I've just come back from the regional grid operator. Their line crews inspect pylons and conductors far from any charging point, and their battery drones come down after half an hour. They will tender for a petrol-electric hexacopter drone with a stabilised camera, 200 a year under a framework contract.

What they need:

- **Class:** 1200 mm, measured between opposite rotor axes, and no more than 2 m over the propellers.
- **Time in the air:** an hour and a half on one filling with the camera alone, and an hour with a 1.4 kg sensor box as well.
- **Sensor box:** they own these already. Each has four M4 screws on a 160 by 70 mm pattern and draws up to 60 W at 48 V.
- **Camera:** 30x zoom. It must look straight down, 25 degrees above level, and 130 degrees to either side.
- **Take-off mass:** 21 kg at most, everything included.
- **Transport:** it stands on its own legs in a van bay 1 m by 1 m, under a shelf at 0.7 m. One person makes it ready without tools.
- **Gusts near the towers:** full thrust of at least 1.6 times the take-off weight.
- **Landing:** 3 g on rough ground, without damage.
- **Engine failure:** three minutes of flight left to reach a safe spot.
- **Emergency stop:** engine and rotors must stop from the transmitter, and also by hand at the aircraft. The hand stop may not depend on software.
- **Weather and fuel:** it works outdoors all year, in light rain too. Crews refuel from a can without taking any bodywork off.

The crews do their own field repairs, so legs, arms and the generator set should come off separately. Processes and suppliers are ours to choose.

## Design

**Lift, and the power behind it**

Six rotors on a 600 mm radius stand 600 mm apart. A 21 inch propeller is 533 mm across, which leaves 67 mm between discs and makes 1733 mm over everything. I start from hover, because it sizes the engine. At 18.8 kg each rotor lifts 30.7 N on a disc of 0.223 m². The ideal power is 30.7 × √(30.7 / (2 × 1.225 × 0.223)) = 230 W, or 1.38 kW for six. If propeller, motor and controller together reach 60 %, that is 2.3 kW, or 48 A at 48 V. With 18 inch propellers the same sum gives 2.7 kW.

A 35 cm³ two-stroke (40 mm bore, 28 mm stroke) gives 3.0 kW at 8000 rpm. The generator sits directly on its crank taper and takes 3.5 N m there, 2.9 kW, which at 89 % makes 54 A or 2.6 kW. That is nearly all the engine has, so on a hot day it will give less. A belt would allow a faster, smaller generator, but adds bearings and a wearing part. At the 21 kg allowed, hover would take 2.7 kW, more than the generator gives, so I set my own limit at 18.8 kg.

Each rotor has a flat outrunner driving its propeller directly. Hover asks about 330 W at the shaft, and at some 3600 rpm that is 0.88 N m against 0.9 rated. This margin is thin, so the winding's heat in a long hover decides whether the stator has to grow. Full thrust should be 57 N at 1.5 N m and 22 A. Six motors then draw 132 A: 54 A from the generator and 78 A from two 6S 4 Ah packs in series, behind a 125 A fuse. The packs also start the engine and carry the aircraft if it stops.

**Six arms into one metre**

The arms have to fold. If they swing sideways on upright pins, a rotor ends √(182² + 418²) = 456 mm from the centre, and its motor and blades take up nearly all of the 500 mm I have. So they fold down, 75 degrees; further down, the motor mounts of the side arms would meet the skids. With the blades turned across the arms by hand, the aircraft fills about 0.82 by 0.89 m and its arms clear the floor by over 10 mm.

Folding down also suits the load. Thrust gives 57 N × 418 mm = 23.8 N m about the hinge, and presses the sleeve against a solid stop up to 20 mm above the pin, with about 1.2 kN. Flight therefore closes the joint's play. The 6 mm pin sees 21 MPa in double shear. A sprung index plunger locks the arm out and folded. Two bronze washers under 1 kN are meant to hold a loose arm against its 2.8 N m of weight. They give 3.5 N m only at a friction of 0.36, which is high for bronze; at 0.2 they give 1.9 N m and the arm drops. Stiffer disc springs are needed, and the nut's load must be set by test.

The arm is a 25 × 22 mm carbon tube, at 57 × 365 / 614 = 34 MPa where it leaves the sleeve. Sleeve and motor mount are bonded and riveted on. The clevises stand between two 3 mm phenolic laminate plates, 43 mm apart, which take the arm's moment as a pull and a push of 57 × 455 / 46 = 560 N. Aluminium plates would be heavier and would conduct beside the 48 V board. The windows in the lower plate leave a closed ring from clevis to clevis.

**Keeping the engine's shake away from the camera**

Bolted to the frame, the engine would shake gyros and camera at 133 Hz. I hang only engine and generator, 4 kg, on four pairs of silicone bushes. At about 100 N/mm they swing at 25 Hz and pass on 1 / ((133/25)² − 1) = 4 % of the vertical shaking. The tray above them, with packs, rectifier and ignition, is clamped to two 12 mm carbon rails and should stay quiet; rocking, and the pass through 25 Hz at each start, are still to be worked out. The cylinder points down, with its plug within reach from below. The muffler lies ahead under a heat shield, 30 mm below the control box.

The gimbal hangs from a bracket at the nose on four rubber balls, each with a pin through it against a fall. Three hollow-shaft motors turn it, and the wires run through the shafts. Dowels stop each axis about 3 degrees outside its range.

**Fuel, legs and wiring**

The polyethylene tank holds just under 4 litres and sits on the deck near the middle, so burning 2.9 kg moves the balance by only about 5 mm. Its neck comes out through the canopy, sealed by a rubber boot. Feed and return leave by the roof and run down outside the electronics, with a cock under the lower plate.

The legs are 24 × 21 mm carbon struts, splayed 20 degrees. A 3 g landing puts 138 N on each of four. Across the strut that is 47 N on 360 mm, or 30 MPa at the bracket.

Each arm's harness lies in a loose helix in its tube and pays out as the arm folds. The stop button at the tail opens the ignition's supply with one contact and inhibits all six speed controllers with the other.

**Making 200 a year**

That means 1,200 clevises and 1,600 rail hangers, too few for casting dies, so most fittings are milled or turned from 6061-T6. The frame plates are routed, and the tray and control box laser-cut. The canopy is vacuum-formed ASA, which needs draft and round edges. The tank is rotomoulded, with its holes opened afterwards. Engine, tubes, propellers, speed controllers and the rotor motors' windings and magnets are bought; the motors' bases, bells and shafts and the two main circuit boards are made to my drawings.

Arms, generator set, legs and gimbal are built on the bench. The arms go on the lower plate, the rails slide through the hangers of frame and tray, and the upper plate closes the frame. Once its leads and hoses are off, drawing the rails out again frees the generator set. With the tank off, the power board lifts out through a 130 mm hatch.

**Where the targets stand**

- Class and width: met, 1200 mm and 1733 mm.
- Take-off mass: met at 18.8 kg, by restricting the load. I budgeted 14.4 kg dry; the pieces add up to about 15.3 kg, and 15.7 kg with cables. A full tank and the sensor box together would make 20 kg, so they trade.
- Time in the air: to be tested. At 0.5 kg of fuel per kWh, hover burns 1.3 kg an hour: about 2.2 hours on a full tank, and 1.3 hours with the box and 1.7 kg of fuel. This rests on the 60 % and on the fuel figure, which the engine has yet to show. Below 53 %, or 55 % with 0.1 kW for electronics and box, the generator can't hold hover. With the box, the changes still to come may add only about 0.4 kg. Motor and propeller go on a thrust stand first.
- Sensor box: pattern and supply met, with four M4 nuts on 160 × 70 mm and 96 W behind a 2 A fuse. The packs and their straps hang 49 mm down between the nuts, so the box hangs on four M4 spacers of 55 mm, which keep it about 6 mm clear of them. Below them the engine's air filter leaves only about 45 mm for the box, and the return hose only about 7 mm ahead of its front screws, so its height and its front edge have to be checked. 1.4 kg is modest for an aircraft this size.
- Camera angles: met, straight down, 30 degrees up and 150 to each side. Motors this small probably give about half their listed torque or less. Roll and pitch are balanced and need little; yaw needs about 0.034 N m at 25 degrees of tilt and may have 0.05 or less, so its torque is to be tested.
- 30x zoom: missed, unless a block this small can be bought. I allow a block of 38 × 41 × 60 mm and 170 g, and usual 30x blocks are larger and heavier. One of those needs a larger shell and yoke, and the gimbal's room, balance and torque have to be worked out round it.
- Van bay: met, 0.82 × 0.89 m and 627 mm high, as long as the blades stay across the arms. Nothing on the rotors holds them there, so six hook-and-loop straps come with the aircraft, and each ties both blades of a rotor back to its arm's tube for the road. They are red, so that none is left on at a start. No tools: met, as the six latches are pulled by hand. Whether one person can lift the 15.7 kg out from under the shelf has to be tried.
- Thrust: 6 × 57 N is 1.85 times the weight. Scaled up from hover, though, 1.5 N m gives only 30.7 × 1.5 / 0.88 = 52 N, or 1.7 times; to be tested on the same stand.
- 3 g landing: to be tested by drops. The weak spot is the leg bracket's flange when a skid drags; its stress then, and with one leg landing first, has to be worked out beforehand.
- Engine failure: 44.4 V × 4 Ah = 178 Wh; four fifths of it lasts 3.7 minutes at 2.3 kW. It falls short above 2.8 kW, so to be tested.
- Emergency stop: met from the transmitter, through the flight controller. The button needs no software, but it sits inside the ring of propellers, and with the rotors turning a hand would have to pass under the discs. So the hand stop is missed for a running aircraft. Before release the button has to move onto a telescopic tail boom that locks out past the discs, which end 787 mm behind the centre, and slides in for the van bay. Its lock, and the lead that has to follow it in and out, are still to be worked out.
- Light rain: to be tested, as the control box has open vents and no rear wall. It needs a cover there first.
- All year: not shown. Frost weakens the packs, and in heat the engine must still give 2.4 / 0.89 = 2.7 kW with electronics and box, with the control box above its muffler. Both need trials.
- Refuelling with the canopy on: met, through a 24 mm neck whose cap is turned by hand.
- Separate repair: met for the legs, whose struts unclamp at their brackets. Missed for arms and generator set: each comes off by itself, but both plug into the power board, so canopy and tank have to come off first. Before release the generator set needs plugs in its leads below the lower plate, and an arm has to come off at its hinge pin, leaving its harness behind. Between tray and plate there are only 23 mm, so where a hand can reach the plugs has to be worked out, and so has the way to thread a new arm over the old harness; both have to be tried. The model doesn't yet have these two changes, nor the tail boom for the stop button, nor a gimbal for a larger camera, nor the stiffer disc springs, nor the control box's cover, nor the six blade straps.

design.py (build123d, millimetres) builds the pieces and their assembly, and ends with product, the parts list, where each made piece names the folder of its shop programs. Its other words: bodies: what moves as one, the first standing still; joins: how the copies of a body hold; joints: a tree, each at 0 in the pose drawn; stops: copies that meet at the end of a range; loops: pins that close a linkage; cables: drawn only; order: each copy with the way it comes from, and how far; show: about six seconds of the product at work; carries: the load of its use; yearly: how many are made in a year; spec: the ratings, loads, sizes and flows of such a product; drives: what moves each axis; tools: tool points with their payload; balances: it walks, flies, swims or balances. Part 1 of 5:

FILE: design.py
"""Petrol-electric hexacopter of the 1200 mm class, with a three-axis camera gimbal. The nose points to -y."""

import math
from functools import cache

from build123d import *


# ---------------------------------------------------------------- threads and fits
PITCH = {2: 0.4, 2.5: 0.45, 3: 0.5, 4: 0.7, 5: 0.8, 6: 1.0}  # ISO 261 coarse
CLEAR = {2: 2.4, 2.5: 2.9, 3: 3.4, 4: 4.5, 5: 5.5, 6: 6.6}  # ISO 273 medium
CAP_HEAD = {2: (3.8, 1.5), 2.5: (4.5, 2), 3: (5.5, 2.5), 4: (7, 3), 5: (8.5, 4)}  # ISO 4762: head, key
BUTTON_HEAD = {2.5: (4.7, 1.5), 3: (5.7, 2), 4: (7.6, 2.5), 5: (9.5, 3)}  # ISO 7380: head, key
M3_WASHER, M5_WASHER = (7, 3.2, 0.5), (10, 5.3, 1)  # ISO 7089
RIVET_D, RIVET_HEAD, RIVET_HOLE = 3.2, (6.5, 0.9), 3.3  # ISO 15983 blind rivet
CLINCH = {3: (4.2, 6.3, 1.5), 4: (5.4, 7.9, 2)}  # shank, body, height
LOCK_NUT = {3: (5.5, 2.4, 4), 5: (8, 4.7, 6.2)}  # ISO 7040: across flats, height of the hexagon and of all
SUNK_HEAD = 2.24  # ISO 10642: head over thread diameter
LEAD_IN = 0.4
DEEP_R = 7.5  # inside corners of walls as high as the bay
BOND_GAP = 0.1  # on the diameter of a bonded socket
RING_FIT = 0.01  # interference of a bearing's outer ring
STRETCH = 0.97  # bore of a rubber sleeve over what it grips
SHEET_T = 1.5
FLANGE_GASKET = 0.8  # as squeezed from 1
BAND_T, BAND_W = 0.6, 6  # of hose clamps

X, Y, Z = Vector(1, 0, 0), Vector(0, 1, 0), Vector(0, 0, 1)
STANDS = (Align.CENTER, Align.CENTER, Align.MIN)
HANGS = (Align.CENTER, Align.CENTER, Align.MAX)
SIDES = (1, -1)


def polar(r, angle, z=0.0):
    return (r * math.cos(math.radians(angle)), r * math.sin(math.radians(angle)), z)


def seats(points, out=Z):
    """A place at each point, with its z axis out of the face."""
    return [Plane(origin=p, z_dir=out).location for p in points]


def circle_of(d, count, z=0.0, start=0.0):
    return [polar(d / 2, start + k * 360 / count, z) for k in range(count)]


def corners(x, y, z=0.0):
    return [(sx * x, sy * y, z) for sy in SIDES for sx in SIDES]


def both_sides(half):
    """A closed outline from its half at x > 0."""
    return [*half, *[(-x, y) for x, y in reversed(half) if x]]


# ---------------------------------------------------------------- centre frame
LOWER_Z, PLATE_T, BAY_H = 429, 3, 43
BAY_Z = LOWER_Z + PLATE_T
UPPER_Z = BAY_Z + BAY_H
DECK_Z = UPPER_Z + PLATE_T
PLATE_CORNER_R = 3.5
HATCH_D, LID_D, LID_T = 130, 135, 1.2  # the power board lifts out through it; a rubber lid keeps fuel and rain off the board
LEG_BOSS_D, LEG_WEB = 9, 3  # of the blocks that tie the plates together over the legs

# ---------------------------------------------------------------- arms; x runs outward from the root's stop face
ROTOR_R, ROOT_R, ARM_Z = 600, 190, 460
ARM_ANGLES = range(0, 360, 60)
TUBE_D, TUBE_BORE = 25, 22
FOLD = 75
HINGE, HINGE_D, HINGE_EYE = (-7.5, -8), 6, 6.02  # x and z of an ISO 7379 shoulder screw
HINGE_HEAD, HINGE_THREAD = (10, 4.5, 3), (5, 9.5)  # diameter, height, key; size, length
HINGE_SPRING, FRICTION_WASHER, HINGE_SPACER = (12.5, 6.2, 1.5), (13, 6.2, 0.5), (8, 6.2)
LATCH_R, LATCH_ANGLE, LATCH_D, LATCH_HOLE, LATCH_STROKE = 16, 103, 6, 6.1, 6  # about the hinge
LATCH_THREAD, LATCH_PITCH, LATCH_THREAD_L = 10, 1, 5.5  # M10 x 1 of an index plunger
CLEVIS_L, CLEVIS_W, NOSE_L, NOSE_H, THROAT_L = 62, 30, 22, 30, 27
NOSE_TOP, NOSE_CORNER_R = UPPER_Z - ARM_Z, 8
TOE_T, TOE_TIP_W, TOE_TAPER_X, TONGUE_R = 4, 12, -16, 181  # a folded sleeve rests on the clevis's toe, clear of the plate's tongue
CLEVIS_SLOT, CLEVIS_WALL = 18.1, 5
CLEVIS_SCREWS = [(x, s * 12) for x in (-56, -33) for s in SIDES]
CLEVIS_WINDOW = (-44.5, -6, 13, 26)  # x, z, length, height
SLEEVE_D, SLEEVE_L, SLEEVE_FLOOR = 27, 45, 5
COLLAR_D, COLLAR_L = 30, 3
BLADES_W, BLADES_GAP, BLADE_R = 17, 9, 22  # the blades are sectors, on which the latch rides from hole to hole
SLEEVE_TAIL = HINGE[0] - BLADE_R - 0.5  # of the turned blank
SLEEVE_RIVETS = [Plane(origin=(35, s * SLEEVE_D / 2, 0), z_dir=Y * s).location for s in SIDES]
HARNESS_D, HARNESS_HOLE, HARNESS_PORT = 7, 8.8, 10
LAY_X, LAY_R, LAY_PITCH, LAY_QUARTERS = 55, 8.5, 80, 14  # the harness lies in a loose helix in the tube, which pays out as the arm folds

# ---------------------------------------------------------------- motor mount; z = 0 is its top, on the rotor's axis
MOUNT_TOP, MOUNT_H, MOUNT_R = 475, 29, 35
NECK_X, NECK_W, SOCKET_X = -67, 31, -36
TUBE_Z = ARM_Z - MOUNT_TOP
TUBE_L = ROTOR_R + SOCKET_X - ROOT_R - SLEEVE_FLOOR
MOUNT_WALL, ROOF_T, SOCKET_FLOOR, SOCKET_WALL = 2, 2.5, 4, 1.5
CHEEK_X, CHEEK_R = -39, 4.2  # the pocket runs on into the cheeks on both sides of the tube's socket
COVER_INSET, COVER_X, COVER_CORNER_R, COVER_PLAY = 1.4, -40.5, 4.5, 0.2
COVER_NOTCH = (-34, 20)  # x and width: the cover's seat keeps off the thin wall under the tube
COVER_SCREW_R, COVER_SCREW_ANGLES, COVER_BOSS_R = 27.5, (0, 126, -126), 3.5
COVER_SCREWS = [polar(COVER_SCREW_R, a, SHEET_T - MOUNT_H) for a in COVER_SCREW_ANGLES]
COVER_VENTS = [(x, s * 20.5) for x in (-5, 1, 7, 13) for s in SIDES]
MOUNT_RIVETS = seats([(x, 0, -MOUNT_H) for x in (-59, -45)], -Z)  # with the sleeve's they hold the bond and set the rotor upright
LEAD_HOLE_R, LEAD_HOLE_D = 27, 7
ESC, ESC_X = (38, 28, 14), 3
# the harness ends in two bullets and a signal plug, which pass its grommets one behind the other
BULLET, BULLET_AT = (3.5, 6, 5, 8), (2.7, 11)  # pin and barrel: diameter, length; y and z on the controller
SIGNAL_PLUG, SIGNAL_PLUG_Z = (6, 5, 4), 5

# ---------------------------------------------------------------- rotor motor; z = 0 is the mount's top
MOTOR_SCREWS = corners(12.5, 12.5)  # 4 x M4 on a 25 mm square
BASE_D, BASE_T, BASE_STEP_D, BASE_STEP_H, BASE_TUBE_D, BASE_H = 64, 2.5, 44, 7, 22, 19
PILOT_D, PILOT_H = 20, 1.5
BASE_HOLE_R, BASE_HOLE_D = 16.5, 8  # lightening holes between the screws
BEARING_BORE, BEARING_D, BEARING_W, INNER_RING_D = 8, 16, 5, 10.6  # 688
BEARING_ZS = (-0.5, BASE_H - BEARING_W)
STATOR_D, STATOR_Z, STATOR_H, STATOR_TEETH, STATOR_TOOTH_W = 75, 6, 9.5, 24, 4
COIL_FILL = 0.8  # of a tooth's pitch; cooling air passes between the coils
RING_D, RING_WALL, RING_Z, RING_H, MAGNETS, AIR_GAP = 84, 1.5, 4.5, 13, 28, 0.5  # wall and magnets
BELL_Z, BELL_TOP, BELL_TOP_D, BELL_SPIGOT = RING_Z + RING_H, 26, 70, 1.8
BELL_ROOM_D, BELL_ROOM_Z = 76, 22.5
BELL_VENTS, BELL_VENT_R, BELL_VENT_W, BELL_VENT_ARC = 6, 27.5, 12, 26
BOSS_D, BOSS_TOP = 36, 34
BOSS_POCKET_R, BOSS_POCKET_W, BOSS_POCKET_ARC, BOSS_SKIN = 12, 8, 100, 2  # the boss is hollowed from below, between the propeller's screws
SHAFT_D, SHAFT_HEAD_D, SHAFT_HEAD_H, SHAFT_THREAD_L, END_PLAY = 7.98, 11, 2, 10, 0.25  # it slides into the inner rings with retaining compound
HUB_D, HUB_H, PROP_CAP_T, PROP_PILOT = 40, 10, 3, 4
PROP_SCREWS = [(0, s * 10, 0) for s in SIDES]  # 2 x M3 on a 20 mm circle
# radius, leading edge and trailing edge as (across, above the hub's underside), thickness
BLADE = [(14, (11, 6), (-11, 4), 6), (28, (10, 9), (-11, 4), 6), (45, (11, 14), (-18, 1), 5.5), (62, (13, 16), (-28, -3), 5), (82, (15, 17), (-33, -5), 4.5),
         (115, (16, 17), (-32, -2), 4), (150, (14, 15.5), (-29, 1.5), 3.5), (185, (10, 13.5), (-24, 3.5), 3), (218, (5, 11), (-19, 4.5), 2.5),
         (246, (-1, 8.5), (-15, 5), 2), (266.5, (-7, 6.5), (-12, 5.3), 1.2)]

# ---------------------------------------------------------------- landing gear
SKID_X, SKID_Z, SKID_D, SKID_BORE, SKID_L = 259, 11, 16, 14, 510
SPLAY, STRUT_Y, STRUT_D, STRUT_BORE, STRUT_L = 20, 58, 24, 21, 390
TEE_L, TEE_D, TEE_SOCKET_D, TEE_FLOOR, TEE_H = 52, 20, 27, 16.5, 38
TEE_COLLAR_R = TEE_D / 2 + 0.5
TEE_RECESS_D, TEE_RECESS_Z = 20, 10  # hollow inside the ledge on which the strut stands
TEE_BORE, TEE_SCREW_HOLE, TEE_SPOT_D = SKID_D + 0.1, 3.1, 9  # the skid slides in, and a cross screw holds it
TEE_SEATS = [Plane(origin=(s * TEE_D / 2, 0, 0), z_dir=X * s).location for s in SIDES]  # of the screw and its nut
FOOT_D, FOOT_L, FOOT_DEPTH = 22, 32, 24
LEG_L = (LOWER_Z - SKID_Z) / math.cos(math.radians(SPLAY))
LEG_TOP_X = SKID_X - LEG_L * math.sin(math.radians(SPLAY))
BRACKET_L, BRACKET_OUT, BRACKET_W, BRACKET_WEB, BRACKET_FLANGE, BRACKET_SOCKET_L = 85, 48, 29, 10, 6, 51
BRACKET_SCREWS = [(-5, 0, 0), (33, 0, 0)]
BRACKET_POCKETS = [(14, 29, 24), (41.5, 8, 20)]  # x, length, depth in the web: pockets beside the screws, which the lower plate covers
BRACKET_SKIN, BRACKET_WEB_SKIN, BRACKET_POCKET_R = 2, 1.5, 3.2
STRUT_FRAME = Rot(0, -SPLAY, 0)  # in the bracket: z runs up the strut
BRACKET_PINCH = seats([(STRUT_FRAME * Pos(18, -BRACKET_WEB / 2, -s)).position for s in (56, 76)], -Y)
SLIT, BRACKET_SAW, BRACKET_SAW_END = 1, 80, (60, -62)  # the slitting saw, and where its centre stops

# ---------------------------------------------------------------- rails, engine tray and engine mounts
RAIL_X, RAIL_Z, RAIL_D, RAIL_BORE, RAIL_L = 77.5, 417.5, 12, 9, 324
HANGER_Y, HANGER_W, HANGER_H, HANGER_T, HANGER_SCREW_X, HANGER_SLIT_Z = 88, 26, 20, 10, 9.5, -10
TRAY_CLAMP_YS = (-152, 112)  # four more hangers stand upside down on the tray
TRAY_Z, TRAY_T = 403, 3
TRAY_TOP = TRAY_Z + TRAY_T
TRAY_OUTLINE = both_sides([(64, -176), (92, -160), (92, 152), (76, 160)])
TRAY_WINDOWS = [(0, -112, 70, 40), (0, -14, 64, 112), (0, 60, 96, 22), (30, 112, 40, 26), (-30, 112, 40, 26)]  # x, y, width, length
PAYLOAD_Y, PAYLOAD_PATTERN = 110, (160, 70)  # four M4 nuts beside the packs
PAYLOAD_SPACER = (8, 55, 6, 10)  # across flats, length, stud, depth of thread: the sensor box hangs clear of the packs and their straps
# Engine and generator alone hang on four pairs of soft bushes: 4 kg on 100 N/mm swing at 25 Hz, and pass on 4 % of the shaking at 133 Hz
BUSH_X, BUSH_D, BUSH_H, BUSH_SQUEEZE, BUSH_HOLE = 46, 18, 8, 1, 12  # the height as squeezed
BUSH_SLEEVE, BUSH_WASHER = (7, 4.3), (20, 4.3, 1.5)

# ---------------------------------------------------------------- engine; its origin is on the crank, over the cylinder
CRANK_Y, CRANK_Z = -20, 325
BORE, THROW, ROD_L, JOURNAL_D = 40, 14, 52, 15  # 35 cm3
CASE_R, CASE_X, LUG_Y = 34, 30, 36
FAN_R, FAN_DROP, FAN_X = 64, 15, -76
LUG_BOLTS = [(x, 23) for x in (-20, 16)]  # x and z of M5 bolts
CRADLE_X, CRADLE_Z, CRADLE_T = (-28, 26), 14, 8
CRADLE_ARM = (BUSH_X + 6, 43, 54)  # x of its end, z of its underside at the root and at the end
CRADLE_TOP = TRAY_Z - BUSH_H - BUSH_WASHER[2] - CRANK_Z
CRADLE_WINDOW = (-1, 51, 46, 18)  # x, z, width, height
PLUG_Z = -98
MUFFLER_X, MUFFLER_Z, MUFFLER_D, MUFFLER_L, EXHAUST_Y = -12, -65, 62, 117, -48
MUFFLER_FLANGE_T = 4
SHIELD_GAP, SHIELD_T, SHIELD_ARC, SHIELD_ZS = 4, 0.5, 120, (22, 92)  # between the muffler and the control box
WEDGE_WASHER = (9, 5.4, 1.8)  # outside, bore, thickness
MUFFLER_BOLTS = [(MUFFLER_X + s * 37, EXHAUST_Y, MUFFLER_Z) for s in SIDES]
INTAKE_Y, INTAKE_Z, INTAKE_D, CARB_L, CARB_W = 58, -50, 13, 32, 28
FILTER_STUB_D, FILTER_NECK_D, FILTER_NECK_L = 18, 23, 12
CARB_BOLTS = [(0, INTAKE_Y, INTAKE_Z + s * 15.5) for s in SIDES]
THROTTLE_Y, THROTTLE_SWING, LEVER_R, LEVER_X, LEVER_T, LINK_L, LINK_PIN = 74, 75, 14, 18, 2, 52, 3
LINK_EYE, SERVO_Z = LINK_PIN + 0.03, INTAKE_Z + LINK_L
SERVO_BODY, SERVO_RISE, SERVO_WEB_X, SERVO_T = (12, 30), 9, 6.5, 3
SERVO_SCREWS = [(THROTTLE_Y, SERVO_Z + SERVO_RISE + s * 18.5) for s in SIDES]
SERVO_BRACKET_SCREWS = [(x, 37) for x in (-15, -7)]
SERVO_FLANGE, SERVO_WEB_END, SERVO_WEB_Z = (-20, 31, 43), 85, -13  # x of its end, z from, z to

# ---------------------------------------------------------------- generator; z runs out along the crank from the crankcase's face
GEN_D, GEN_BORE, GEN_L, GEN_FLANGE_T, GEN_PILOT = 106, 94, 44, 4, 40
FIN_ROOT_D, FIN_GAP, FIN_ZS = 98, 3, [11.5 + 4.5 * k for k in range(5)]
GEN_BOLTS = circle_of(60, 4, start=45)
# Vanes on the rotor's back draw air in at the end plate and through the winding, and throw it out of the slots
GEN_VANES, GEN_VANE_R, GEN_VANE_Z = 16, 36, 4.7
GEN_OUTLETS, GEN_OUTLET_R, GEN_OUTLET_W, GEN_OUTLET_H = 8, 42, 22, 10
GEN_RIM_SCREWS = circle_of((GEN_D + GEN_BORE) / 2, 6, GEN_L, start=0)
GEN_NOTCH, GEN_NOTCH_ANGLE = (26, 9.5), 150  # width and depth of the way for the leads
PHASE_D, PHASE_YS, THERMISTOR_D, THERMISTOR_Y = 5.5, (-8.5, -2, 4.5), 2, 10  # 10 AWG silicone leads
END_T, END_SPIGOT, END_HUB_D, END_HUB_H = 2.5, 1.5, 42, 8
END_VENTS, END_VENT_R, END_VENT_W, END_VENT_ARC = 6, 33, 16, 22
GEN_STATOR_D, GEN_STATOR_Z, GEN_STATOR_H, GEN_ROTOR_D, GEN_ROTOR_Z = 81, 15, 20, 92, 8
GEN_TEETH, GEN_TOOTH_W = 18, 5.5
GEN_STATOR_SCREWS = circle_of(31, 4, start=45)
TAPER_L, TAPER_END_D = 13, 11

# ---------------------------------------------------------------- control box; z = 0 is the top of its floor, y = 0 its front
BOX_Y, BOX_W, BOX_DEPTH, BOX_H, BOX_CORNER_R, FLOOR_T = -165, 146, 72, 75, 8, 3
BOX_FLANGE_W, BOX_FLANGE_Y, BOX_RELIEF, BOX_RELIEF_W, BOX_GAP, CLINCH_HOLE = 16, (20, 72), 4, 3, 0.5, CLINCH[3][0]
BOX_SCREWS = [(s * 63.5, y) for s in SIDES for y in (28, 62)]
BOX_VENTS = [(y, z) for y in range(20, 65, 8) for z in range(13, 62, 8)]
BOX_VENT_D = 4
RECTIFIER, RECTIFIER_AT, RECTIFIER_FAN = (40, 50, 40), (36, 29), (40, 10)  # fan: side, height
RECTIFIER_SCREWS = [(RECTIFIER_AT[0], RECTIFIER_AT[1] + s * 18) for s in SIDES]
CONTROL_BOARD, CONTROL_AT, BOARD_T, POST_H = (70, 54), (-21, 35), 1.6, 8
CONTROL_HOLES = corners(31, 23)
CONTROL_PORTS = {"loom": (-19, 21.5), "sensors": (-1, 21.5), "servo": (15, 21.5), "bridge": (30, -2), "winding": (30, 10), "ignition": (-12, -22.5)}
IGNITION, IGNITION_AT = (56, 24, 34), (-22, 14.5)
IGNITION_SCREWS = [(s * 22, 0, IGNITION[2]) for s in SIDES]

# ---------------------------------------------------------------- power and avionics
PDB_R, PDB_T = 62, 2
PDB_Z = BAY_Z + POST_H
PDB_HOLES = [polar(46, a) for a in (30, 150, 210, 330)]
MAIN_ANGLES = (270, 90)  # generator, battery
ARM_CAN_R = 35.5
# the hub's sockets stand near the rim, between the arms' plugs
HUB_PORTS = {name: Rot(0, 0, angle) * Pos(54.5, side * 7) for name, angle, side in (
    ("flight controller", 210, 1), ("radio", 30, -1), ("generator board", 210, -1), ("gimbal", 330, -1), ("battery", 150, -1), ("stop button", 150, 1), ("payload", 30, 1))}
XT60, AS150 = (15, 15.8, 8.2, 16), (20, 30, 14, 24)  # socket length, width, height, plug length
XT60_PINS, AS150_PINS = (7.2, 2.7, 15.4), (14, 4.4, 16)  # pitch, hole, distance behind the socket's face
MAIN_LEAD_D = 6.5  # 8 AWG silicone
PACK, PACK_X, PACK_Y = (44, 138, 43), 42, 107
FUSE_HOLDER, FUSE_Y, MONITOR_Y = (2 * PACK_X - PACK[0], 60, 24), 112, 163  # it also keeps the packs apart
MONITOR, LINK_LEAD = (FUSE_HOLDER[0], 26, 20), (10, 11)  # x and z, above the packs' underside, of the lead through its current sensor
TAIL_Y, PAYLOAD_SOCKET_X, STOP_X = 166, 36, -42  # the battery's socket, the payload's socket and the stop button stand in a row
SOCKET_FOOT_L, SOCKET_FOOT_H, SOCKET_EAR = 16, 6, 5
STOP_SWITCH, STOP_HEAD_D, STOP_TRAVEL = (30, 22, 22), 20, 3
STOP_SCREWS = [(-STOP_SWITCH[0] / 2, s * 7, 0) for s in SIDES]
PACK_STRAP_YS, TANK_STRAP_YS, STRAP_W, STRAP_T = (85, 140), (-78, 92), 16, 1.2
PILOT_BOX, PILOT_Y, PAD_T = (56, 40, 16), -126, 3
RADIO, RADIO_Y = (56, 40, 16), 140
RADIO_SCREWS = corners(22, 14, RADIO[2])

# ---------------------------------------------------------------- aerials and masts
WHIP_X, WHIP_Y, WHIP_L = 151, 29, 180
MAST_X, MAST_Y, MAST_Z, MAST_D, MAST_BORE = 159, 107, 467, 6, 4
MAST_RING_D, MAST_EYE_D, MAST_BASE_T, MAST_TAIL = 24, 10, 12, 54
MAST_SCREWS_X, MAST_SEAT = (-48, -39), 11
FERRULE_D, FERRULE_H, FERRULE_STUD, FERRULE_DEPTH, FERRULE_BORE = 9, 34, 7.5, 15, 3
COAX_D, COAX_HOLE, COAX_PIN = 2, 5, (2.4, 3.5)  # an MMCX plug in the ferrule turns in its socket as the mast is screwed in
ANTENNA_Z, ANTENNA_D, ANTENNA_H, ANTENNA_NECK, ANTENNA_DEPTH = 597, 47, 13, 17, 12
MAST_FOOT_Z = MAST_Z + MAST_SEAT + FERRULE_H - FERRULE_DEPTH
MAST_L = ANTENNA_Z + ANTENNA_DEPTH - MAST_FOOT_Z

# ---------------------------------------------------------------- canopy and tank; z = 0 is the rim
CANOPY_T, CANOPY_SCREW_HOLE, RIM_GAP = 1.5, 4, 0.5
# height, y of the nose, four points of the side, y of the tail
CANOPY = [(0, -222, [(132, -167), (161, -65), (159, 50), (96, 184)], 211), (37, -210, [(129, -161), (155, -63), (153, 50), (92, 178)], 204),
          (75, -196, [(124, -154), (132, -60), (131, 52), (86, 170)], 195), (121, -179, [(115, -144), (98, -57), (99, 54), (76, 160)], 184)]
ROOF_Y, ROOF_Z, ROOF_FRONT, ROOF_REAR, ROOF_SIDE = 105, 117, 7.5, 21, 5.7  # the crest, and the roof's three falls in degrees
CANOPY_CORNER_R, CANOPY_EDGE_R, CANOPY_BROW_R, SKIRT_W, SKIRT_H = 11, 7, 18, 2.5, 8
POST_L = 30
BLISTER_H = PLATE_T + POST_L + CANOPY_T
BLISTER = [(0, [(140, -93), (184, -60), (184, 45), (140, 64)]), (BLISTER_H, [(140, -66), (179, -54), (179, 39), (140, 48)])]
CANOPY_POSTS = [(s * 168, y) for s in SIDES for y in (-40, 27)]
FILLER, FILLER_TILT = (0, 158, 99), 16
FILLER_D, FILLER_PITCH, FILLER_H, FILLER_HOLE = 32, 2, 12, 36  # M32 x 2
FILLER_BORE, NECK_RELIEF, NECK_FLANGE_D, SPIGOT_L = 24, (29, 3), 34, 10.5  # relief: diameter, width
SPIGOT_D, BARB_D, BARB_L = 27.58, 28.4, 2.5
SPOUT_Z, SPOUT_BORE, SPOUT_FLARE_Z = -2, 27.5, -10
CAP_D, CAP_Z, CAP_TOP_T, GASKET_T, GASKET_SQUEEZE = 42, 2.5, 2.8, 2, 0.3
BOOT_D, BOOT_BORE, BOOT_T, BOOT_RIM, BOOT_SQUEEZE = 44, 27.4, 2.2, 0.6, 0.4  # it shuts the canopy round the neck
CAP_VENT, VENT_RECESS = 3, (5, 1.2)  # seat of the vent valve
TANK_T, TANK_W, TANK_EDGE_R, TANK_PAD_T = 2.5, 214, 14, 5
TANK_Z = PLATE_T + TANK_PAD_T
TANK_SIDE = [(-101, TANK_Z), (175, TANK_Z), (175, 76), (100, 99), (-101, 74)]  # y, z
TANK_TAPER = [(107, 84), (66, 175)]  # x, y: the rear corners
TANK_PADS, TANK_PAD = [(0, -78), (0, 108)], (120, 20)
# Feed and return leave by the tank's roof, and go down outside the bay's electrics
OUTLET_X, HOSE_X, HOSE_YS, HOSE_DROP, CARB_YS = -20, -114, (20, 38), (-70, 388), (51, 65)  # drop: x and z where they turn down under the tray
HOSE_D, HOSE_BORE, HOSE_BEND_R, HOSE_HOLE = 5, 3, 15, 8
COCK, COCK_THREAD, COCK_NECK_L, COCK_PLUG_D, COCK_LEVER = (14, 12, 16), 8, 8, 8, (5, 20, 3)  # lever: width, length, thickness
NIPPLE_D, NIPPLE_BARB_D, NIPPLE_BORE, NIPPLE_L = 3.2, 3.8, 2, 11
OUTLET_D, OUTLET_STEM_D, ELBOW_D, TANK_BUSH_Z = 13, 6, 7, (-2, 5.5)
CLUNK_D, CLUNK_L, CLUNK_X = 12, 26, 38  # the weighted filter that follows the fuel passes the outlet's hole
PROBE_AT, PROBE_L, PROBE_HEAD = (20, 29), 78, (16, 6)  # the level probe

# ---------------------------------------------------------------- nose bracket; z = 0 is its underside, y as in the aircraft
NOSE_W, NOSE_RIB, NOSE_FRONT, NOSE_BAR, NOSE_BACK, NOSE_WALL, NOSE_REAR = 74, 7, -277, 9, -205, 6, -152
NOSE_FRONT_H, NOSE_CHAMFER, NOSE_FLOOR, WING_W, WING_Z = 24, 2.5, 6, 112, 8
NOSE_WINDOW, NOSE_WINDOW_Z, SENSOR, SENSOR_Z = (40, 15), 21, (23, 10), 12
NOSE_RIB_X = (NOSE_W - NOSE_RIB) / 2
FORK_WINDOW = (-177, BAY_H / 2, 26, 33)  # y, z, length, height: in both ribs, between the plates
# x, y, width, length of the pockets under the floor, round the two lands that take the shoe's screws
NOSE_POCKETS, NOSE_SKIN = [(0, -214.5, 69, 23), *[(x, -238.5, width, 71) for x, width in ((-25.5, 18), (0, 15), (25.5, 18))]], 2
NOSE_TOP_SCREWS = [(s * NOSE_RIB_X, y) for s in SIDES for y in (-194, -160)]
NOSE_FOOT_SCREWS = [(s * NOSE_RIB_X, -160) for s in SIDES]

# ---------------------------------------------------------------- gimbal; x = y = 0 is the yaw axis
YAW_Y, CAMERA_Z, CAMERA_X = -269, 314, 5
SHOE_W, SHOE_Y, SHOE_H, SHOE_STEP, SHOE_LUG = 36, (-27, 43), 18, 7, (18, 6, 12)  # lug: width, thickness, drop
SHOE_NOTCH = (3.2, 5)  # width, depth
SHOE_SCREWS = [(s * 12, y) for s in SIDES for y in (10, 36)]
SHOE_POCKET_W = 15
SHOE_WINDOWS = [(0, 17.5, SHOE_POCKET_W, 43), (0, 23, 31, 17)]  # x, y, width, length; bracket and damper plate cover them
DAMPER_PLATE_T, BALL_H, BALL_D, BALL_NECK = 2, 13, 14, 8
UPPER_DAMPER_Z = BAY_Z - SHOE_H - DAMPER_PLATE_T
LOWER_DAMPER_Z = UPPER_DAMPER_Z - BALL_H - DAMPER_PLATE_T
BALLS = corners(47, 24)
BALL_LIP, SAFETY_PIN_D, SAFETY_HEAD, SAFETY_PLAY = 1.5, 3, (10, 1), 1.5  # a pin through each ball keeps the gimbal from falling
YAW_MOTOR, ROLL_MOTOR, PITCH_MOTOR = (32, 25, 16), (32, 16, 16), (22, 23, 14)  # diameter, length, screw circle
ARM_W, ARM_T, ARM_BEND_R, ARM_SLOT, WIRE_HOLE = 28, 6, 18, 6, 8  # wire way
YAW_ARM_Z = LOWER_DAMPER_Z - YAW_MOTOR[1] - CAMERA_Z
YOKE_Y, YOKE_T, YOKE_H, YOKE_EAR_T = 54, 6, 22, 4
ROLL_Y = YOKE_Y + YOKE_T + ROLL_MOTOR[1]
SHELL_W, SHELL_H, SHELL_Y, SHELL_T, SHELL_CHAMFER = 52, 56, (-33, 31), 2, 14
BEZEL_D, BEZEL_L, GLASS_D, GLASS_T, BACK_L = 43, 6, 32, 2, 8
ZOOM_BLOCK, ZOOM_SCREWS_Y = (38, 41, 60), (-14, 14)
BACK_SCREWS = [(0, s * 24) for s in SIDES]
YOKE_LEFT = CAMERA_X - SHELL_W / 2 - PITCH_MOTOR[1]
PIVOT_BOSS, PIVOT_RELIEF, YOKE_RIGHT_T = 1.5, 5.5, 6
YOKE_RIGHT = CAMERA_X + SHELL_W / 2 + PIVOT_BOSS
PIVOT_BEARING = (3, 7, 3, 4.3)  # 683: bore, outside, width, inner ring
PIVOT_L, PIVOT_THREAD_L, INSERT_D, INSERT_L = 8, 3.6, 4, 4  # an ISO 2342 screw in a heat-set insert
GIMBAL_DRIVER, GIMBAL_DRIVER_Y = (36, 22, 7), 30
CAMERA_WAY = (4, 22)  # width, and y of the end, of the slot by which the camera's lead reaches the pitch motor's shaft
# Each axis ends on a dowel about three degrees outside its range, so that handling can't wind up the loom
YAW_RANGE, ROLL_RANGE, PITCH_RANGE, OVERTRAVEL = (-150, 150), (-40, 40), (-90, 30), 3
STOP_PIN_D, STOP_PIN_L, STOP_R, STOP_SPREAD = 3, 26, 24, 16
PITCH_PIN_L, PITCH_STOP_R, PITCH_STOP_ANGLE, PITCH_GROOVE = 10, 12.5, 25, (3.6, 3)  # groove: width, depth


def motor_screws(motor, start=90):
    return circle_of(motor[2], 3, start=start)


# ================================================================ features
def holes(places, d, depth):
    with Locations(*places):
        Cylinder(d / 2, depth, align=HANGS, mode=Mode.SUBTRACT)


def tapped(places, m, depth):
    """A blind thread, with the core hole three pitches deeper."""
    holes(places, m, depth)
    holes(places, round(m - PITCH[m], 2), depth + 3 * PITCH[m])


def countersunk(places, d, size):
    """A 90 degree chamfer of that width on the mouth of a hole."""
    with Locations(*places):
        Cone(d / 2, d / 2 + size, size, align=HANGS, mode=Mode.SUBTRACT)


def rod(start, way, d, length, mode=Mode.ADD):
    with Locations(*seats([start], way)):
        Cylinder(d / 2, length, align=STANDS, mode=mode)


def block(xs, ys, zs, mode=Mode.ADD):
    with Locations(Pos(*[sum(span) / 2 for span in (xs, ys, zs)])):
        Box(*[abs(b - a) for a, b in (xs, ys, zs)], mode=mode)


def outline(points, plane=Plane.XY):
    """A polygon on a plane; a point (u, v, r) has a round corner."""
    with BuildSketch(plane) as sketch:
        with BuildLine():
            Polyline(*[p[:2] for p in points], close=True)
        make_face()
        for u, v, r in (p for p in points if len(p) == 3):
            fillet(sketch.vertices().sort_by_distance((u, v, 0))[0], r)
    face = sketch.sketch.face()
    return face if face.normal_at().dot(plane.z_dir) > 0 else -face


def rounded(points, r):
    return [(u, v, r) for u, v in points]


def turned(points, mode=Mode.ADD):
    """A profile of (radius, z) points revolved about z."""
    revolve(outline(points, Plane.XZ), Axis.Z, mode=mode)


def vent_ring(plane, count, radius, width, arc):
    """Kidney-shaped windows round the origin."""
    with BuildSketch(plane) as sketch:
        with PolarLocations(0, count):
            SlotArc(Edge.make_circle(radius, start_angle=-arc / 2, end_angle=arc / 2), width)
    return sketch.sketch


def tube(d, bore, length):
    with BuildPart() as part:
        Cylinder(d / 2, length, align=STANDS)
        Cylinder(bore / 2, length, align=STANDS, mode=Mode.SUBTRACT)
    return part.part


def case(size, r=2):
    """A bought unit in a plain case, standing on z = 0."""
    with BuildPart() as part:
        Box(*size, align=STANDS)
        fillet(part.edges().filter_by(Axis.Z), r)
    return part.part


def tapped_case(size, points, m, depth):
    """A cased unit with its mounting holes in the top or the underside."""
    with BuildPart() as part:
        add(case(size))
        holes(seats(points, Z if points[0][2] else -Z), m, depth)
    return part.part


# ================================================================ standard parts
def key_socket(top, key, depth):
    with BuildSketch(Plane.XY.offset(top)) as sketch:
        RegularPolygon(key / 2, 6, major_radius=False)
    extrude(sketch.sketch, -depth, mode=Mode.SUBTRACT)


def shank(m, length):
    tip = 0.12 * m
    return [(0, -length), (m / 2 - tip, -length), (m / 2, tip - length)]


@cache
def cap_screw(m, length):
    head, key = CAP_HEAD[m]
    with BuildPart() as part:
        turned([*shank(m, length), (m / 2, 0), (head / 2, 0), (head / 2, 0.9 * m), (0.45 * head, m), (0, m)])
        key_socket(m, key, 0.55 * m)
    return part.part


@cache
def button_screw(m, length):
    head, key = BUTTON_HEAD[m]
    with BuildPart() as part:
        turned([*shank(m, length), (m / 2, 0), (head / 2, 0), (head / 2, 0.08 * m), (0.41 * head, 0.33 * m), (0.24 * head, 0.55 * m), (0, 0.55 * m)])
        key_socket(0.55 * m, key, 0.33 * m)
    return part.part


@cache
def sunk_screw(m, length):
    with BuildPart() as part:
        turned([*shank(m, length), (m / 2, (1 - SUNK_HEAD) * m / 2), (SUNK_HEAD * m / 2, 0), (0, 0)])
        key_socket(0, BUTTON_HEAD[m][1], 0.44 * m)
    return part.part


@cache
def tapping_screw():
    with BuildPart() as part:
        turned([(0, -6.5), (0.2, -6.5), (1.1, -4.7), (1.1, 0), (2.1, 0), (2.1, 1.1), (1.4, 1.8), (0, 1.8)])
    return part.part


@cache
def hexagon(across, bore, height):
    """A nut or a threaded spacer."""
    with BuildPart() as part:
        with BuildSketch():
            RegularPolygon(across / 2, 6, major_radius=False)
            Circle(bore / 2, mode=Mode.SUBTRACT)
        extrude(amount=height)
    return part.part


@cache
def lock_nut(m):
    across, height, collar = LOCK_NUT[m]
    with BuildPart() as part:
        add(hexagon(across, m, height))
        turned([(m / 2, height), (0.47 * across, height), (0.4 * across, collar), (m / 2, collar)])
    return part.part


@cache
def clinch_nut(m):
    shank_d, body, height = CLINCH[m]
    with BuildPart() as part:
        turned([(m / 2, -0.9), (shank_d / 2, -0.9), (shank_d / 2, 0), (body / 2, 0), (body / 2, height), (m / 2, height)])
    return part.part


@cache
def blind_rivet(grip):
    """As set, with its tail swollen behind the wall."""
    (head, height), r, mandrel = RIVET_HEAD, RIVET_HOLE / 2, 0.3 * RIVET_D
    with BuildPart() as part:
        turned([(0, -0.5), (mandrel, -0.5), (mandrel, height), (0.4 * head, 0.7 * height), (head / 2, 0.2), (head / 2, 0), (r, 0), (r, -grip - 0.12), (1.4 * r, -grip - 0.3),
                (1.4 * r, -grip - 1.5), (r, -grip - 3), (0, -grip - 3)])
    return part.part


def make_insert():
    with BuildPart() as part:
        turned([(1.5, 0), (INSERT_D / 2, 0), (INSERT_D / 2, -INSERT_L), (1.5, -INSERT_L)])
    return part.part


@cache
def e_clip():
    with BuildPart() as part:
        with BuildSketch():
            Circle(3)
            Circle(1.15, mode=Mode.SUBTRACT)
            with Locations((2, 0)):
                Rectangle(4, 1.94, mode=Mode.SUBTRACT)
        extrude(amount=0.6)
    return part.part


@cache
def dowel(d, length):
    with BuildPart() as part:
        Cylinder(d / 2, length, align=STANDS)
        chamfer(part.edges().filter_by(GeomType.CIRCLE), d / 10)
    return part.part


@cache
def grommet(bore, hole, length, flange):
    """A push-in rubber bush; its flange lies on z = 0."""
    r = hole / 2 + 0.1
    with BuildPart() as part:
        turned([(bore / 2, -length), (r - 0.4, -length), (r, 0.8 - length), (r, 0), (flange / 2, 0), (flange / 2, 1, 0.5), (bore / 2, 1)])
    return part.part


@cache
def band_clamp(d, width, ear):
    """It hangs from z = 0, with its ear toward -y."""
    with BuildPart() as part:
        with BuildSketch():
            Circle(d / 2 + BAND_T)
            with Locations((0, -d / 2 - 1.5)):
                RectangleRounded(ear, 4, 1.2)
            Circle(d / 2, mode=Mode.SUBTRACT)
        extrude(amount=-width)
    return part.part


def nipple(root, way):
    """The profile of a barb for 3 mm hose, from its root at that z to its bore."""
    barb, tip = root + way * (NIPPLE_L - 4), root + way * NIPPLE_L
    return [(NIPPLE_D / 2, root), (NIPPLE_D / 2, barb), (NIPPLE_BARB_D / 2, barb), (HOSE_BORE / 2, tip), (NIPPLE_BORE / 2, tip)]


@cache
def barb():
    with BuildPart() as part:
        turned([*nipple(0, 1), (NIPPLE_BORE / 2, 0)])
    return part.part


@cache
def inner_ring(bore, outside, width, ring):
    return tube(ring, bore, width)


@cache
def outer_ring(bore, outside, width, ring):
    return tube(outside, ring + 0.4, width)


# ================================================================ centre frame
def on_arm(angle, x, y=0.0):
    """Where a point of an arm's root lies in plan."""
    p = (Rot(0, 0, angle) * Pos(ROOT_R + x, y)).position
    return (p.X, p.Y)


def flat(points, z=0.0):
    return [(p[0], p[1], z) for p in points]


CLEVIS_HOLES = [on_arm(a, *p) for a in ARM_ANGLES for p in CLEVIS_SCREWS]
LEG_HOLES = [(sx * (LEG_TOP_X + x), sy * STRUT_Y) for sy in SIDES for sx in SIDES for x, _, _ in BRACKET_SCREWS]
HANGERS = corners(RAIL_X, HANGER_Y)
TRAY_CLAMPS = [(s * RAIL_X, y, 0) for y in TRAY_CLAMP_YS for s in SIDES]


def hanger_holes(hangers, sides=SIDES):
    """The clamp screw stands outboard (1), the other inboard."""
    return [(x + math.copysign(1, x) * s * HANGER_SCREW_X, y) for s in sides for x, y, _ in hangers]


def socket_screws(size):
    return [(-12, s * (size[1] + SOCKET_EAR - 2) / 2, 0) for s in SIDES]


MAST_HOLES = [(s * (MAST_X + x), MAST_Y) for s in SIDES for x in MAST_SCREWS_X]
BATTERY_SOCKET, PAYLOAD_SOCKET, STOP = [Pos(x, TAIL_Y, BAY_Z) * Rot(0, 0, 90) for x in (0, PAYLOAD_SOCKET_X, STOP_X)]
TAIL_HOLES = [tuple((frame * Pos(p)).position) for frame, points in ((BATTERY_SOCKET, socket_screws(AS150)), (PAYLOAD_SOCKET, socket_screws(XT60)), (STOP, STOP_SCREWS))
              for p in points]
RADIO_HOLES = [(x, RADIO_Y + y) for x, y, _ in RADIO_SCREWS]
HOSE_HOLES = [(HOSE_X, y) for y in HOSE_YS]
COCK_HOLE = COCK_THREAD + 0.4
# x, y, width, length; the windows leave a closed ring from clevis to clevis, which carries the arms' moments
LOWER_WINDOWS = [(0, -108, 56, 40), (0, 0, 56, 64), (0, 116, 52, 40), *[row for s in SIDES for row in ((s * 78, 0, 44, 76), (0, s * 60, 96, 30))]]
UPPER_WINDOWS = [(0, -168, 40, 26), (0, 176, 80, 22), *[row for s in SIDES for row in ((s * 90, 0, 26, 76), (s * 116, -118, 22, 40), (s * 57, -168, 26, 20))]]


def windows(rows, r):
    with BuildSketch() as sketch:
        for x, y, width, length in rows:
            with Locations((x, y)):
                RectangleRounded(width, length, min(r, width / 2 - 0.5))
    return sketch.sketch


def strap_slots(half_width, ys):
    return [(s * (half_width + STRAP_T / 2), y, 4.4, STRAP_W + 5) for s in SIDES for y in ys]


def make_lower_plate():
    tip = TONGUE_R - ROOT_R
    rear = [(TONGUE_R, 14), (163, 14), (160, 42), (137, 99), (101, 135), (94.5, 140), on_arm(60, tip, -4), on_arm(60, tip, 20)]
    with BuildPart() as part:
        extrude(outline(rounded(both_sides([*[(x, -y) for x, y in reversed(rear)], *rear]), PLATE_CORNER_R)), PLATE_T)
        extrude(windows(LOWER_WINDOWS, 8), PLATE_T, mode=Mode.SUBTRACT)
        holes(seats(flat([*CLEVIS_HOLES, *hanger_holes(HANGERS), *NOSE_FOOT_SCREWS, *PDB_HOLES, *TAIL_HOLES], PLATE_T)), CLEAR[3], PLATE_T)
        for place, d in zip(seats(flat(HOSE_HOLES, PLATE_T)), (COCK_HOLE, HOSE_HOLE)):
            holes([place], d, PLATE_T)
        holes(seats(flat(LEG_HOLES, PLATE_T)), CLEAR[4], PLATE_T)
        holes(seats([(s * WHIP_X, WHIP_Y, PLATE_T) for s in SIDES]), CLEAR[6], PLATE_T)
    return part.part


def make_upper_plate():
    half = [(36, -200), (124, -162), (152, -72), (178, -54), (178, 40), (150, 55), (126, 116), (90, 178), (30, 197)]
    with BuildPart() as part:
        extrude(outline(rounded(both_sides(half), 8)), PLATE_T)
        extrude(windows([*UPPER_WINDOWS, *strap_slots(TANK_W / 2, TANK_STRAP_YS)], 8), PLATE_T, mode=Mode.SUBTRACT)
        holes(seats(flat([*CLEVIS_HOLES, *NOSE_TOP_SCREWS, *MAST_HOLES, *CANOPY_POSTS, *RADIO_HOLES], PLATE_T)), CLEAR[3], PLATE_T)
        holes(seats([(0, 0, PLATE_T)]), HATCH_D, PLATE_T)
        holes(seats(flat(HOSE_HOLES, PLATE_T)), HOSE_HOLE, PLATE_T)
        holes(seats(flat(LEG_HOLES, PLATE_T)), CLEAR[4], PLATE_T)
    return part.part


def make_hatch_lid():
    """Its flange lies on z = 0, and its bead springs out under the plate."""
    r, low = HATCH_D / 2 + 0.1, -PLATE_T
    with BuildPart() as part:
        turned([(0, 0), (r - 2, 0), (r - 2, low - 1.5), (r - 0.5, low - 1.5), (r + 0.4, low), (r, low), (r, 0), (LID_D / 2, 0), (LID_D / 2, LID_T), (0, LID_T)])
    return part.part


def make_leg_block():
    """x as on the leg bracket."""
    (inner, _, _), (outer, _, _) = BRACKET_SCREWS
    with BuildPart() as part:
        with BuildSketch() as plan:
            with Locations(((inner + outer) / 2, 0)):
                Rectangle(outer - inner, LEG_WEB)
            with Locations(*BRACKET_SCREWS):
                Circle(LEG_BOSS_D / 2)
            fillet([v for v in plan.vertices() if math.isclose(abs(v.Y), LEG_WEB / 2, abs_tol=0.01)], DEEP_R)
        extrude(amount=BAY_H)
        holes(seats(flat(BRACKET_SCREWS, BAY_H)), CLEAR[4], BAY_H)
    return part.part


# ================================================================ arm
CLEVIS_BOTTOM, CHIN_Z = BAY_Z - ARM_Z, NOSE_TOP - NOSE_H
TOE_Z = CLEVIS_BOTTOM + TOE_T


def about_hinge(r, angle):
    x, z, _ = polar(r, angle)
    return (HINGE[0] + x, HINGE[1] + z)


LATCH, LATCH_FOLDED = about_hinge(LATCH_R, LATCH_ANGLE), about_hinge(LATCH_R, LATCH_ANGLE + FOLD)


def toe_face(z):
    """x and z of the folded sleeve's underside at a height."""
    fold = math.radians(FOLD)
    return (HINGE[0] + ((HINGE[1] - z) * math.cos(fold) - SLEEVE_D / 2 - HINGE[1]) / math.sin(fold), z)

def make_clevis():
    top, bottom, half, tip = NOSE_TOP, CLEVIS_BOTTOM, CLEVIS_W / 2, toe_face(CLEVIS_BOTTOM)[0]
    with BuildPart() as part:
        block((-CLEVIS_L, -NOSE_L), (-half, half), (bottom, top))
        nose = outline([(-half, top, 2), (half, top, 2), (half, CHIN_Z), (-half, CHIN_Z)], Plane.YZ)
        extrude(nose, -NOSE_L)
        toe = [(-NOSE_L, half), (TOE_TAPER_X, half), (tip, TOE_TIP_W / 2)]
        extrude(outline([*toe, *[(x, -y) for x, y in reversed(toe)]], Plane.XY.offset(bottom)), TOE_T)
        # the sleeve's shoulder swings round the nose's corner, into the throat above the toe
        r = (CHIN_Z - TOE_Z) / 2 - 0.1
        throat = [(-THROAT_L, CHIN_Z, r), (0, CHIN_Z, NOSE_CORNER_R), (0, 0), (5, 0), (5, bottom), toe_face(bottom), toe_face(TOE_Z), (-THROAT_L, TOE_Z, r)]
        extrude(outline(throat, Plane.XZ), half, both=True, mode=Mode.SUBTRACT)
        back, w = CLEVIS_WALL - CLEVIS_L, CLEVIS_SLOT / 2
        extrude(outline([(back, -w, DEEP_R), (5, -w), (5, w), (back, w, DEEP_R)], Plane.XY.offset(TOE_Z)), BAY_H, mode=Mode.SUBTRACT)
        extrude(outline(rounded([(back, -w), (-THROAT_L, -w), (-THROAT_L, w), (back, w)], DEEP_R), Plane.XY.offset(bottom)), TOE_T, mode=Mode.SUBTRACT)
        extrude(Plane.XZ * windows([CLEVIS_WINDOW], 5.5), half, both=True, mode=Mode.SUBTRACT)
        holes(seats([(-CLEVIS_L, 0, 0)], -X), HARNESS_PORT, CLEVIS_WALL + 3)
        pin = seats([(HINGE[0], half, HINGE[1])], Y)
        holes(pin, HINGE_D, CLEVIS_W)
        countersunk(pin, HINGE_D, LEAD_IN)
        holes(seats([(LATCH[0], half, LATCH[1])], Y), LATCH_THREAD, half)
        tapped(seats(flat(CLEVIS_SCREWS, top)), 3, 8)
        tapped(seats(flat(CLEVIS_SCREWS, bottom), -Z), 3, 8)
    return part.part


def make_root_sleeve():
    tail, bore = SLEEVE_TAIL, (TUBE_D + BOND_GAP) / 2
    with BuildPart() as part:
        profile = [(tail, HARNESS_HOLE / 2), (SLEEVE_FLOOR, HARNESS_HOLE / 2), (SLEEVE_FLOOR, bore), (SLEEVE_L - LEAD_IN, bore), (SLEEVE_L, bore + LEAD_IN),
                   (SLEEVE_L, SLEEVE_D / 2), (COLLAR_L + 1.5, SLEEVE_D / 2), (COLLAR_L, COLLAR_D / 2), (tail, COLLAR_D / 2)]
        revolve(outline(profile), Axis.X)
        for y in ((BLADES_W / 2, COLLAR_D), (-BLADES_GAP / 2, BLADES_GAP / 2), (-COLLAR_D, -BLADES_W / 2)):
            block((tail, 0), y, (-COLLAR_D, COLLAR_D), Mode.SUBTRACT)
        # the blades' outline leaves the turned rim standing beside the shoulder
        arc = [about_hinge(BLADE_R, angle) for angle in (100, 150, 200)]
        with BuildSketch(Plane.XZ):
            with BuildLine():
                ThreePointArc(*arc)
                Polyline(arc[-1], (tail - 1, arc[-1][1]), (tail - 1, COLLAR_D), (-3, COLLAR_D), (-3, COLLAR_D / 2), arc[0])
            make_face()
        extrude(amount=BLADES_W, both=True, mode=Mode.SUBTRACT)
        eye = seats([(HINGE[0], BLADES_W / 2, HINGE[1])], Y)
        holes(eye, HINGE_EYE, BLADES_W)
        countersunk(eye, HINGE_EYE, 0.3)
        mouths = seats([(x, BLADES_W / 2, z) for x, z in (LATCH, LATCH_FOLDED)], Y)
        holes(mouths, LATCH_HOLE, BLADES_W / 2)
        countersunk(mouths, LATCH_HOLE, 0.3)
        holes(SLEEVE_RIVETS, RIVET_HOLE, 3)
    return part.part


def make_arm_tube():
    """x as on the sleeve."""
    with BuildPart() as part:
        rod((SLEEVE_FLOOR, 0, 0), X, TUBE_D, TUBE_L)
        rod((SLEEVE_FLOOR, 0, 0), X, TUBE_BORE, TUBE_L, Mode.SUBTRACT)
        holes([*SLEEVE_RIVETS, *[Pos(ROTOR_R - ROOT_R, 0, -TUBE_Z) * p for p in MOUNT_RIVETS]], RIVET_HOLE, 5)
    return part.part


def make_hinge_pin():
    (head, height, key), (m, length), r = HINGE_HEAD, HINGE_THREAD, (HINGE_D - 0.03) / 2
    with BuildPart() as part:
        turned([*shank(m, CLEVIS_W + length), (m / 2, -CLEVIS_W), (r - 0.2, -CLEVIS_W), (r, 0.2 - CLEVIS_W), (r, 0), (head / 2, 0), (head / 2, height - 0.5),
                (head / 2 - 0.5, height), (0, height)])
        key_socket(height, key, 2.5)
    return part.part


def make_latch_body():
    bore, end = LATCH_D / 2 + 0.02, -LATCH_THREAD_L
    with BuildPart() as part:
        with BuildSketch():
            RegularPolygon(6, 6, major_radius=False)
        extrude(amount=8)
        rod((0, 0, 0), -Z, LATCH_THREAD, LATCH_THREAD_L)
        turned([(0, end), (bore, end), (bore, -3), (3.7, -3), (3.7, LATCH_STROKE - 1), (2.03, LATCH_STROKE - 1), (2.03, 8), (0, 8)], Mode.SUBTRACT)
    return part.part


def make_latch_pin():
    tip, r = (BLADES_GAP - CLEVIS_W) / 2, (LATCH_D - 0.02) / 2
    with BuildPart() as part:
        turned([(0, tip), (r - 0.5, tip), (r, tip + 0.5), (r, -3), (3.65, -3), (3.65, -1), (2, -1), (2, 8), (4.5, 8), (4.5, 11), (7, 13), (7, 17, 1.5), (0, 17)])
    return part.part


def mount_outline(inset=0.0, end=NECK_X, corner_r=1.5):
    """A round end, and two tangents toward the neck that stop at x = end."""
    reach, r = math.hypot(NECK_X, NECK_W / 2), MOUNT_R - inset
    touch = math.degrees(math.atan2(NECK_W / 2, NECK_X) - math.acos(MOUNT_R / reach))
    nx, ny, _ = polar(1, touch)
    half = (r - end * nx) / ny
    with BuildSketch() as sketch:
        with BuildLine():
            ThreePointArc(polar(r, touch), (r, 0), polar(r, -touch))
            Polyline(polar(r, -touch), (end, -half), (end, half), polar(r, touch))
        make_face()
        fillet(sketch.vertices().group_by(Axis.X)[0], corner_r)
    return sketch.sketch


def cover_outline(play=0.0):
    """Two ears close the cheeks' pockets."""
    (x, width), r = COVER_NOTCH, COVER_CORNER_R + play
    with BuildSketch() as sketch:
        add(mount_outline(COVER_INSET - play, COVER_X - play, r))
        with Locations((x - play, 0)):
            RectangleRounded(MOUNT_R, width - 2 * play, 1.5 - play, align=(Align.MAX, Align.CENTER), mode=Mode.SUBTRACT)
        fillet(sketch.vertices().group_by(Axis.X)[0].sort_by_distance((0, 0, 0))[:2], r)
    return sketch.sketch


def make_motor_mount():
    with BuildPart() as part:
        extrude(mount_outline(), MOUNT_H, dir=-Z)
        with BuildSketch(Plane.XY.offset(-MOUNT_H)) as pocket:
            add(mount_outline(MOUNT_WALL, CHEEK_X, CHEEK_R))
            with Locations((SOCKET_X + SOCKET_FLOOR, 0)):
                Rectangle(MOUNT_R, TUBE_D + 2 * SOCKET_WALL, align=(Align.MAX, Align.CENTER), mode=Mode.SUBTRACT)
            fillet(pocket.vertices().group_by(Axis.X)[0].sort_by_distance((0, 0, 0))[:2], CHEEK_R)
            # a boss for each of the cover's screws stands out from the wall
            for angle in COVER_SCREW_ANGLES:
                with Locations(Rot(0, 0, angle)):
                    SlotCenterPoint((MOUNT_R, 0), (COVER_SCREW_R, 0), 2 * COVER_BOSS_R, mode=Mode.SUBTRACT)
                fillet(pocket.vertices().sort_by_distance(polar(MOUNT_R, angle))[:2], CHEEK_R)
        extrude(amount=MOUNT_H - ROOF_T, mode=Mode.SUBTRACT)
        extrude(Pos(0, 0, -MOUNT_H) * cover_outline(COVER_PLAY), SHEET_T, dir=Z, mode=Mode.SUBTRACT)
        tapped(seats(COVER_SCREWS, -Z), 3, 8)
        top = seats([(0, 0, 0)])
        holes(top, PILOT_D + 0.1, ROOF_T)
        countersunk(top, PILOT_D + 0.1, LEAD_IN)
        holes(seats(MOTOR_SCREWS), CLEAR[4], ROOF_T)
        holes(seats([(0, -LEAD_HOLE_R, 0)]), LEAD_HOLE_D, ROOF_T)
        mouth = seats([(NECK_X, 0, TUBE_Z)], -X)
        holes(mouth, TUBE_D + BOND_GAP, SOCKET_X - NECK_X)
        countersunk(mouth, TUBE_D + BOND_GAP, 0.3)
        holes(mouth, HARNESS_PORT, SOCKET_X + SOCKET_FLOOR - NECK_X)
        holes(MOUNT_RIVETS, RIVET_HOLE, 3)
    return part.part


def make_mount_cover():
    with BuildPart() as part:
        with BuildSketch():
            add(cover_outline())
            with Locations(*flat(COVER_SCREWS)):
                Circle(CLEAR[3] / 2, mode=Mode.SUBTRACT)
            with Locations(*COVER_VENTS):
                SlotOverall(10, 3, rotation=90, mode=Mode.SUBTRACT)
        extrude(amount=SHEET_T)
    return part.part


BULLET_SEATS = seats([(-ESC[0] / 2, s * BULLET_AT[0], BULLET_AT[1]) for s in SIDES], -X)
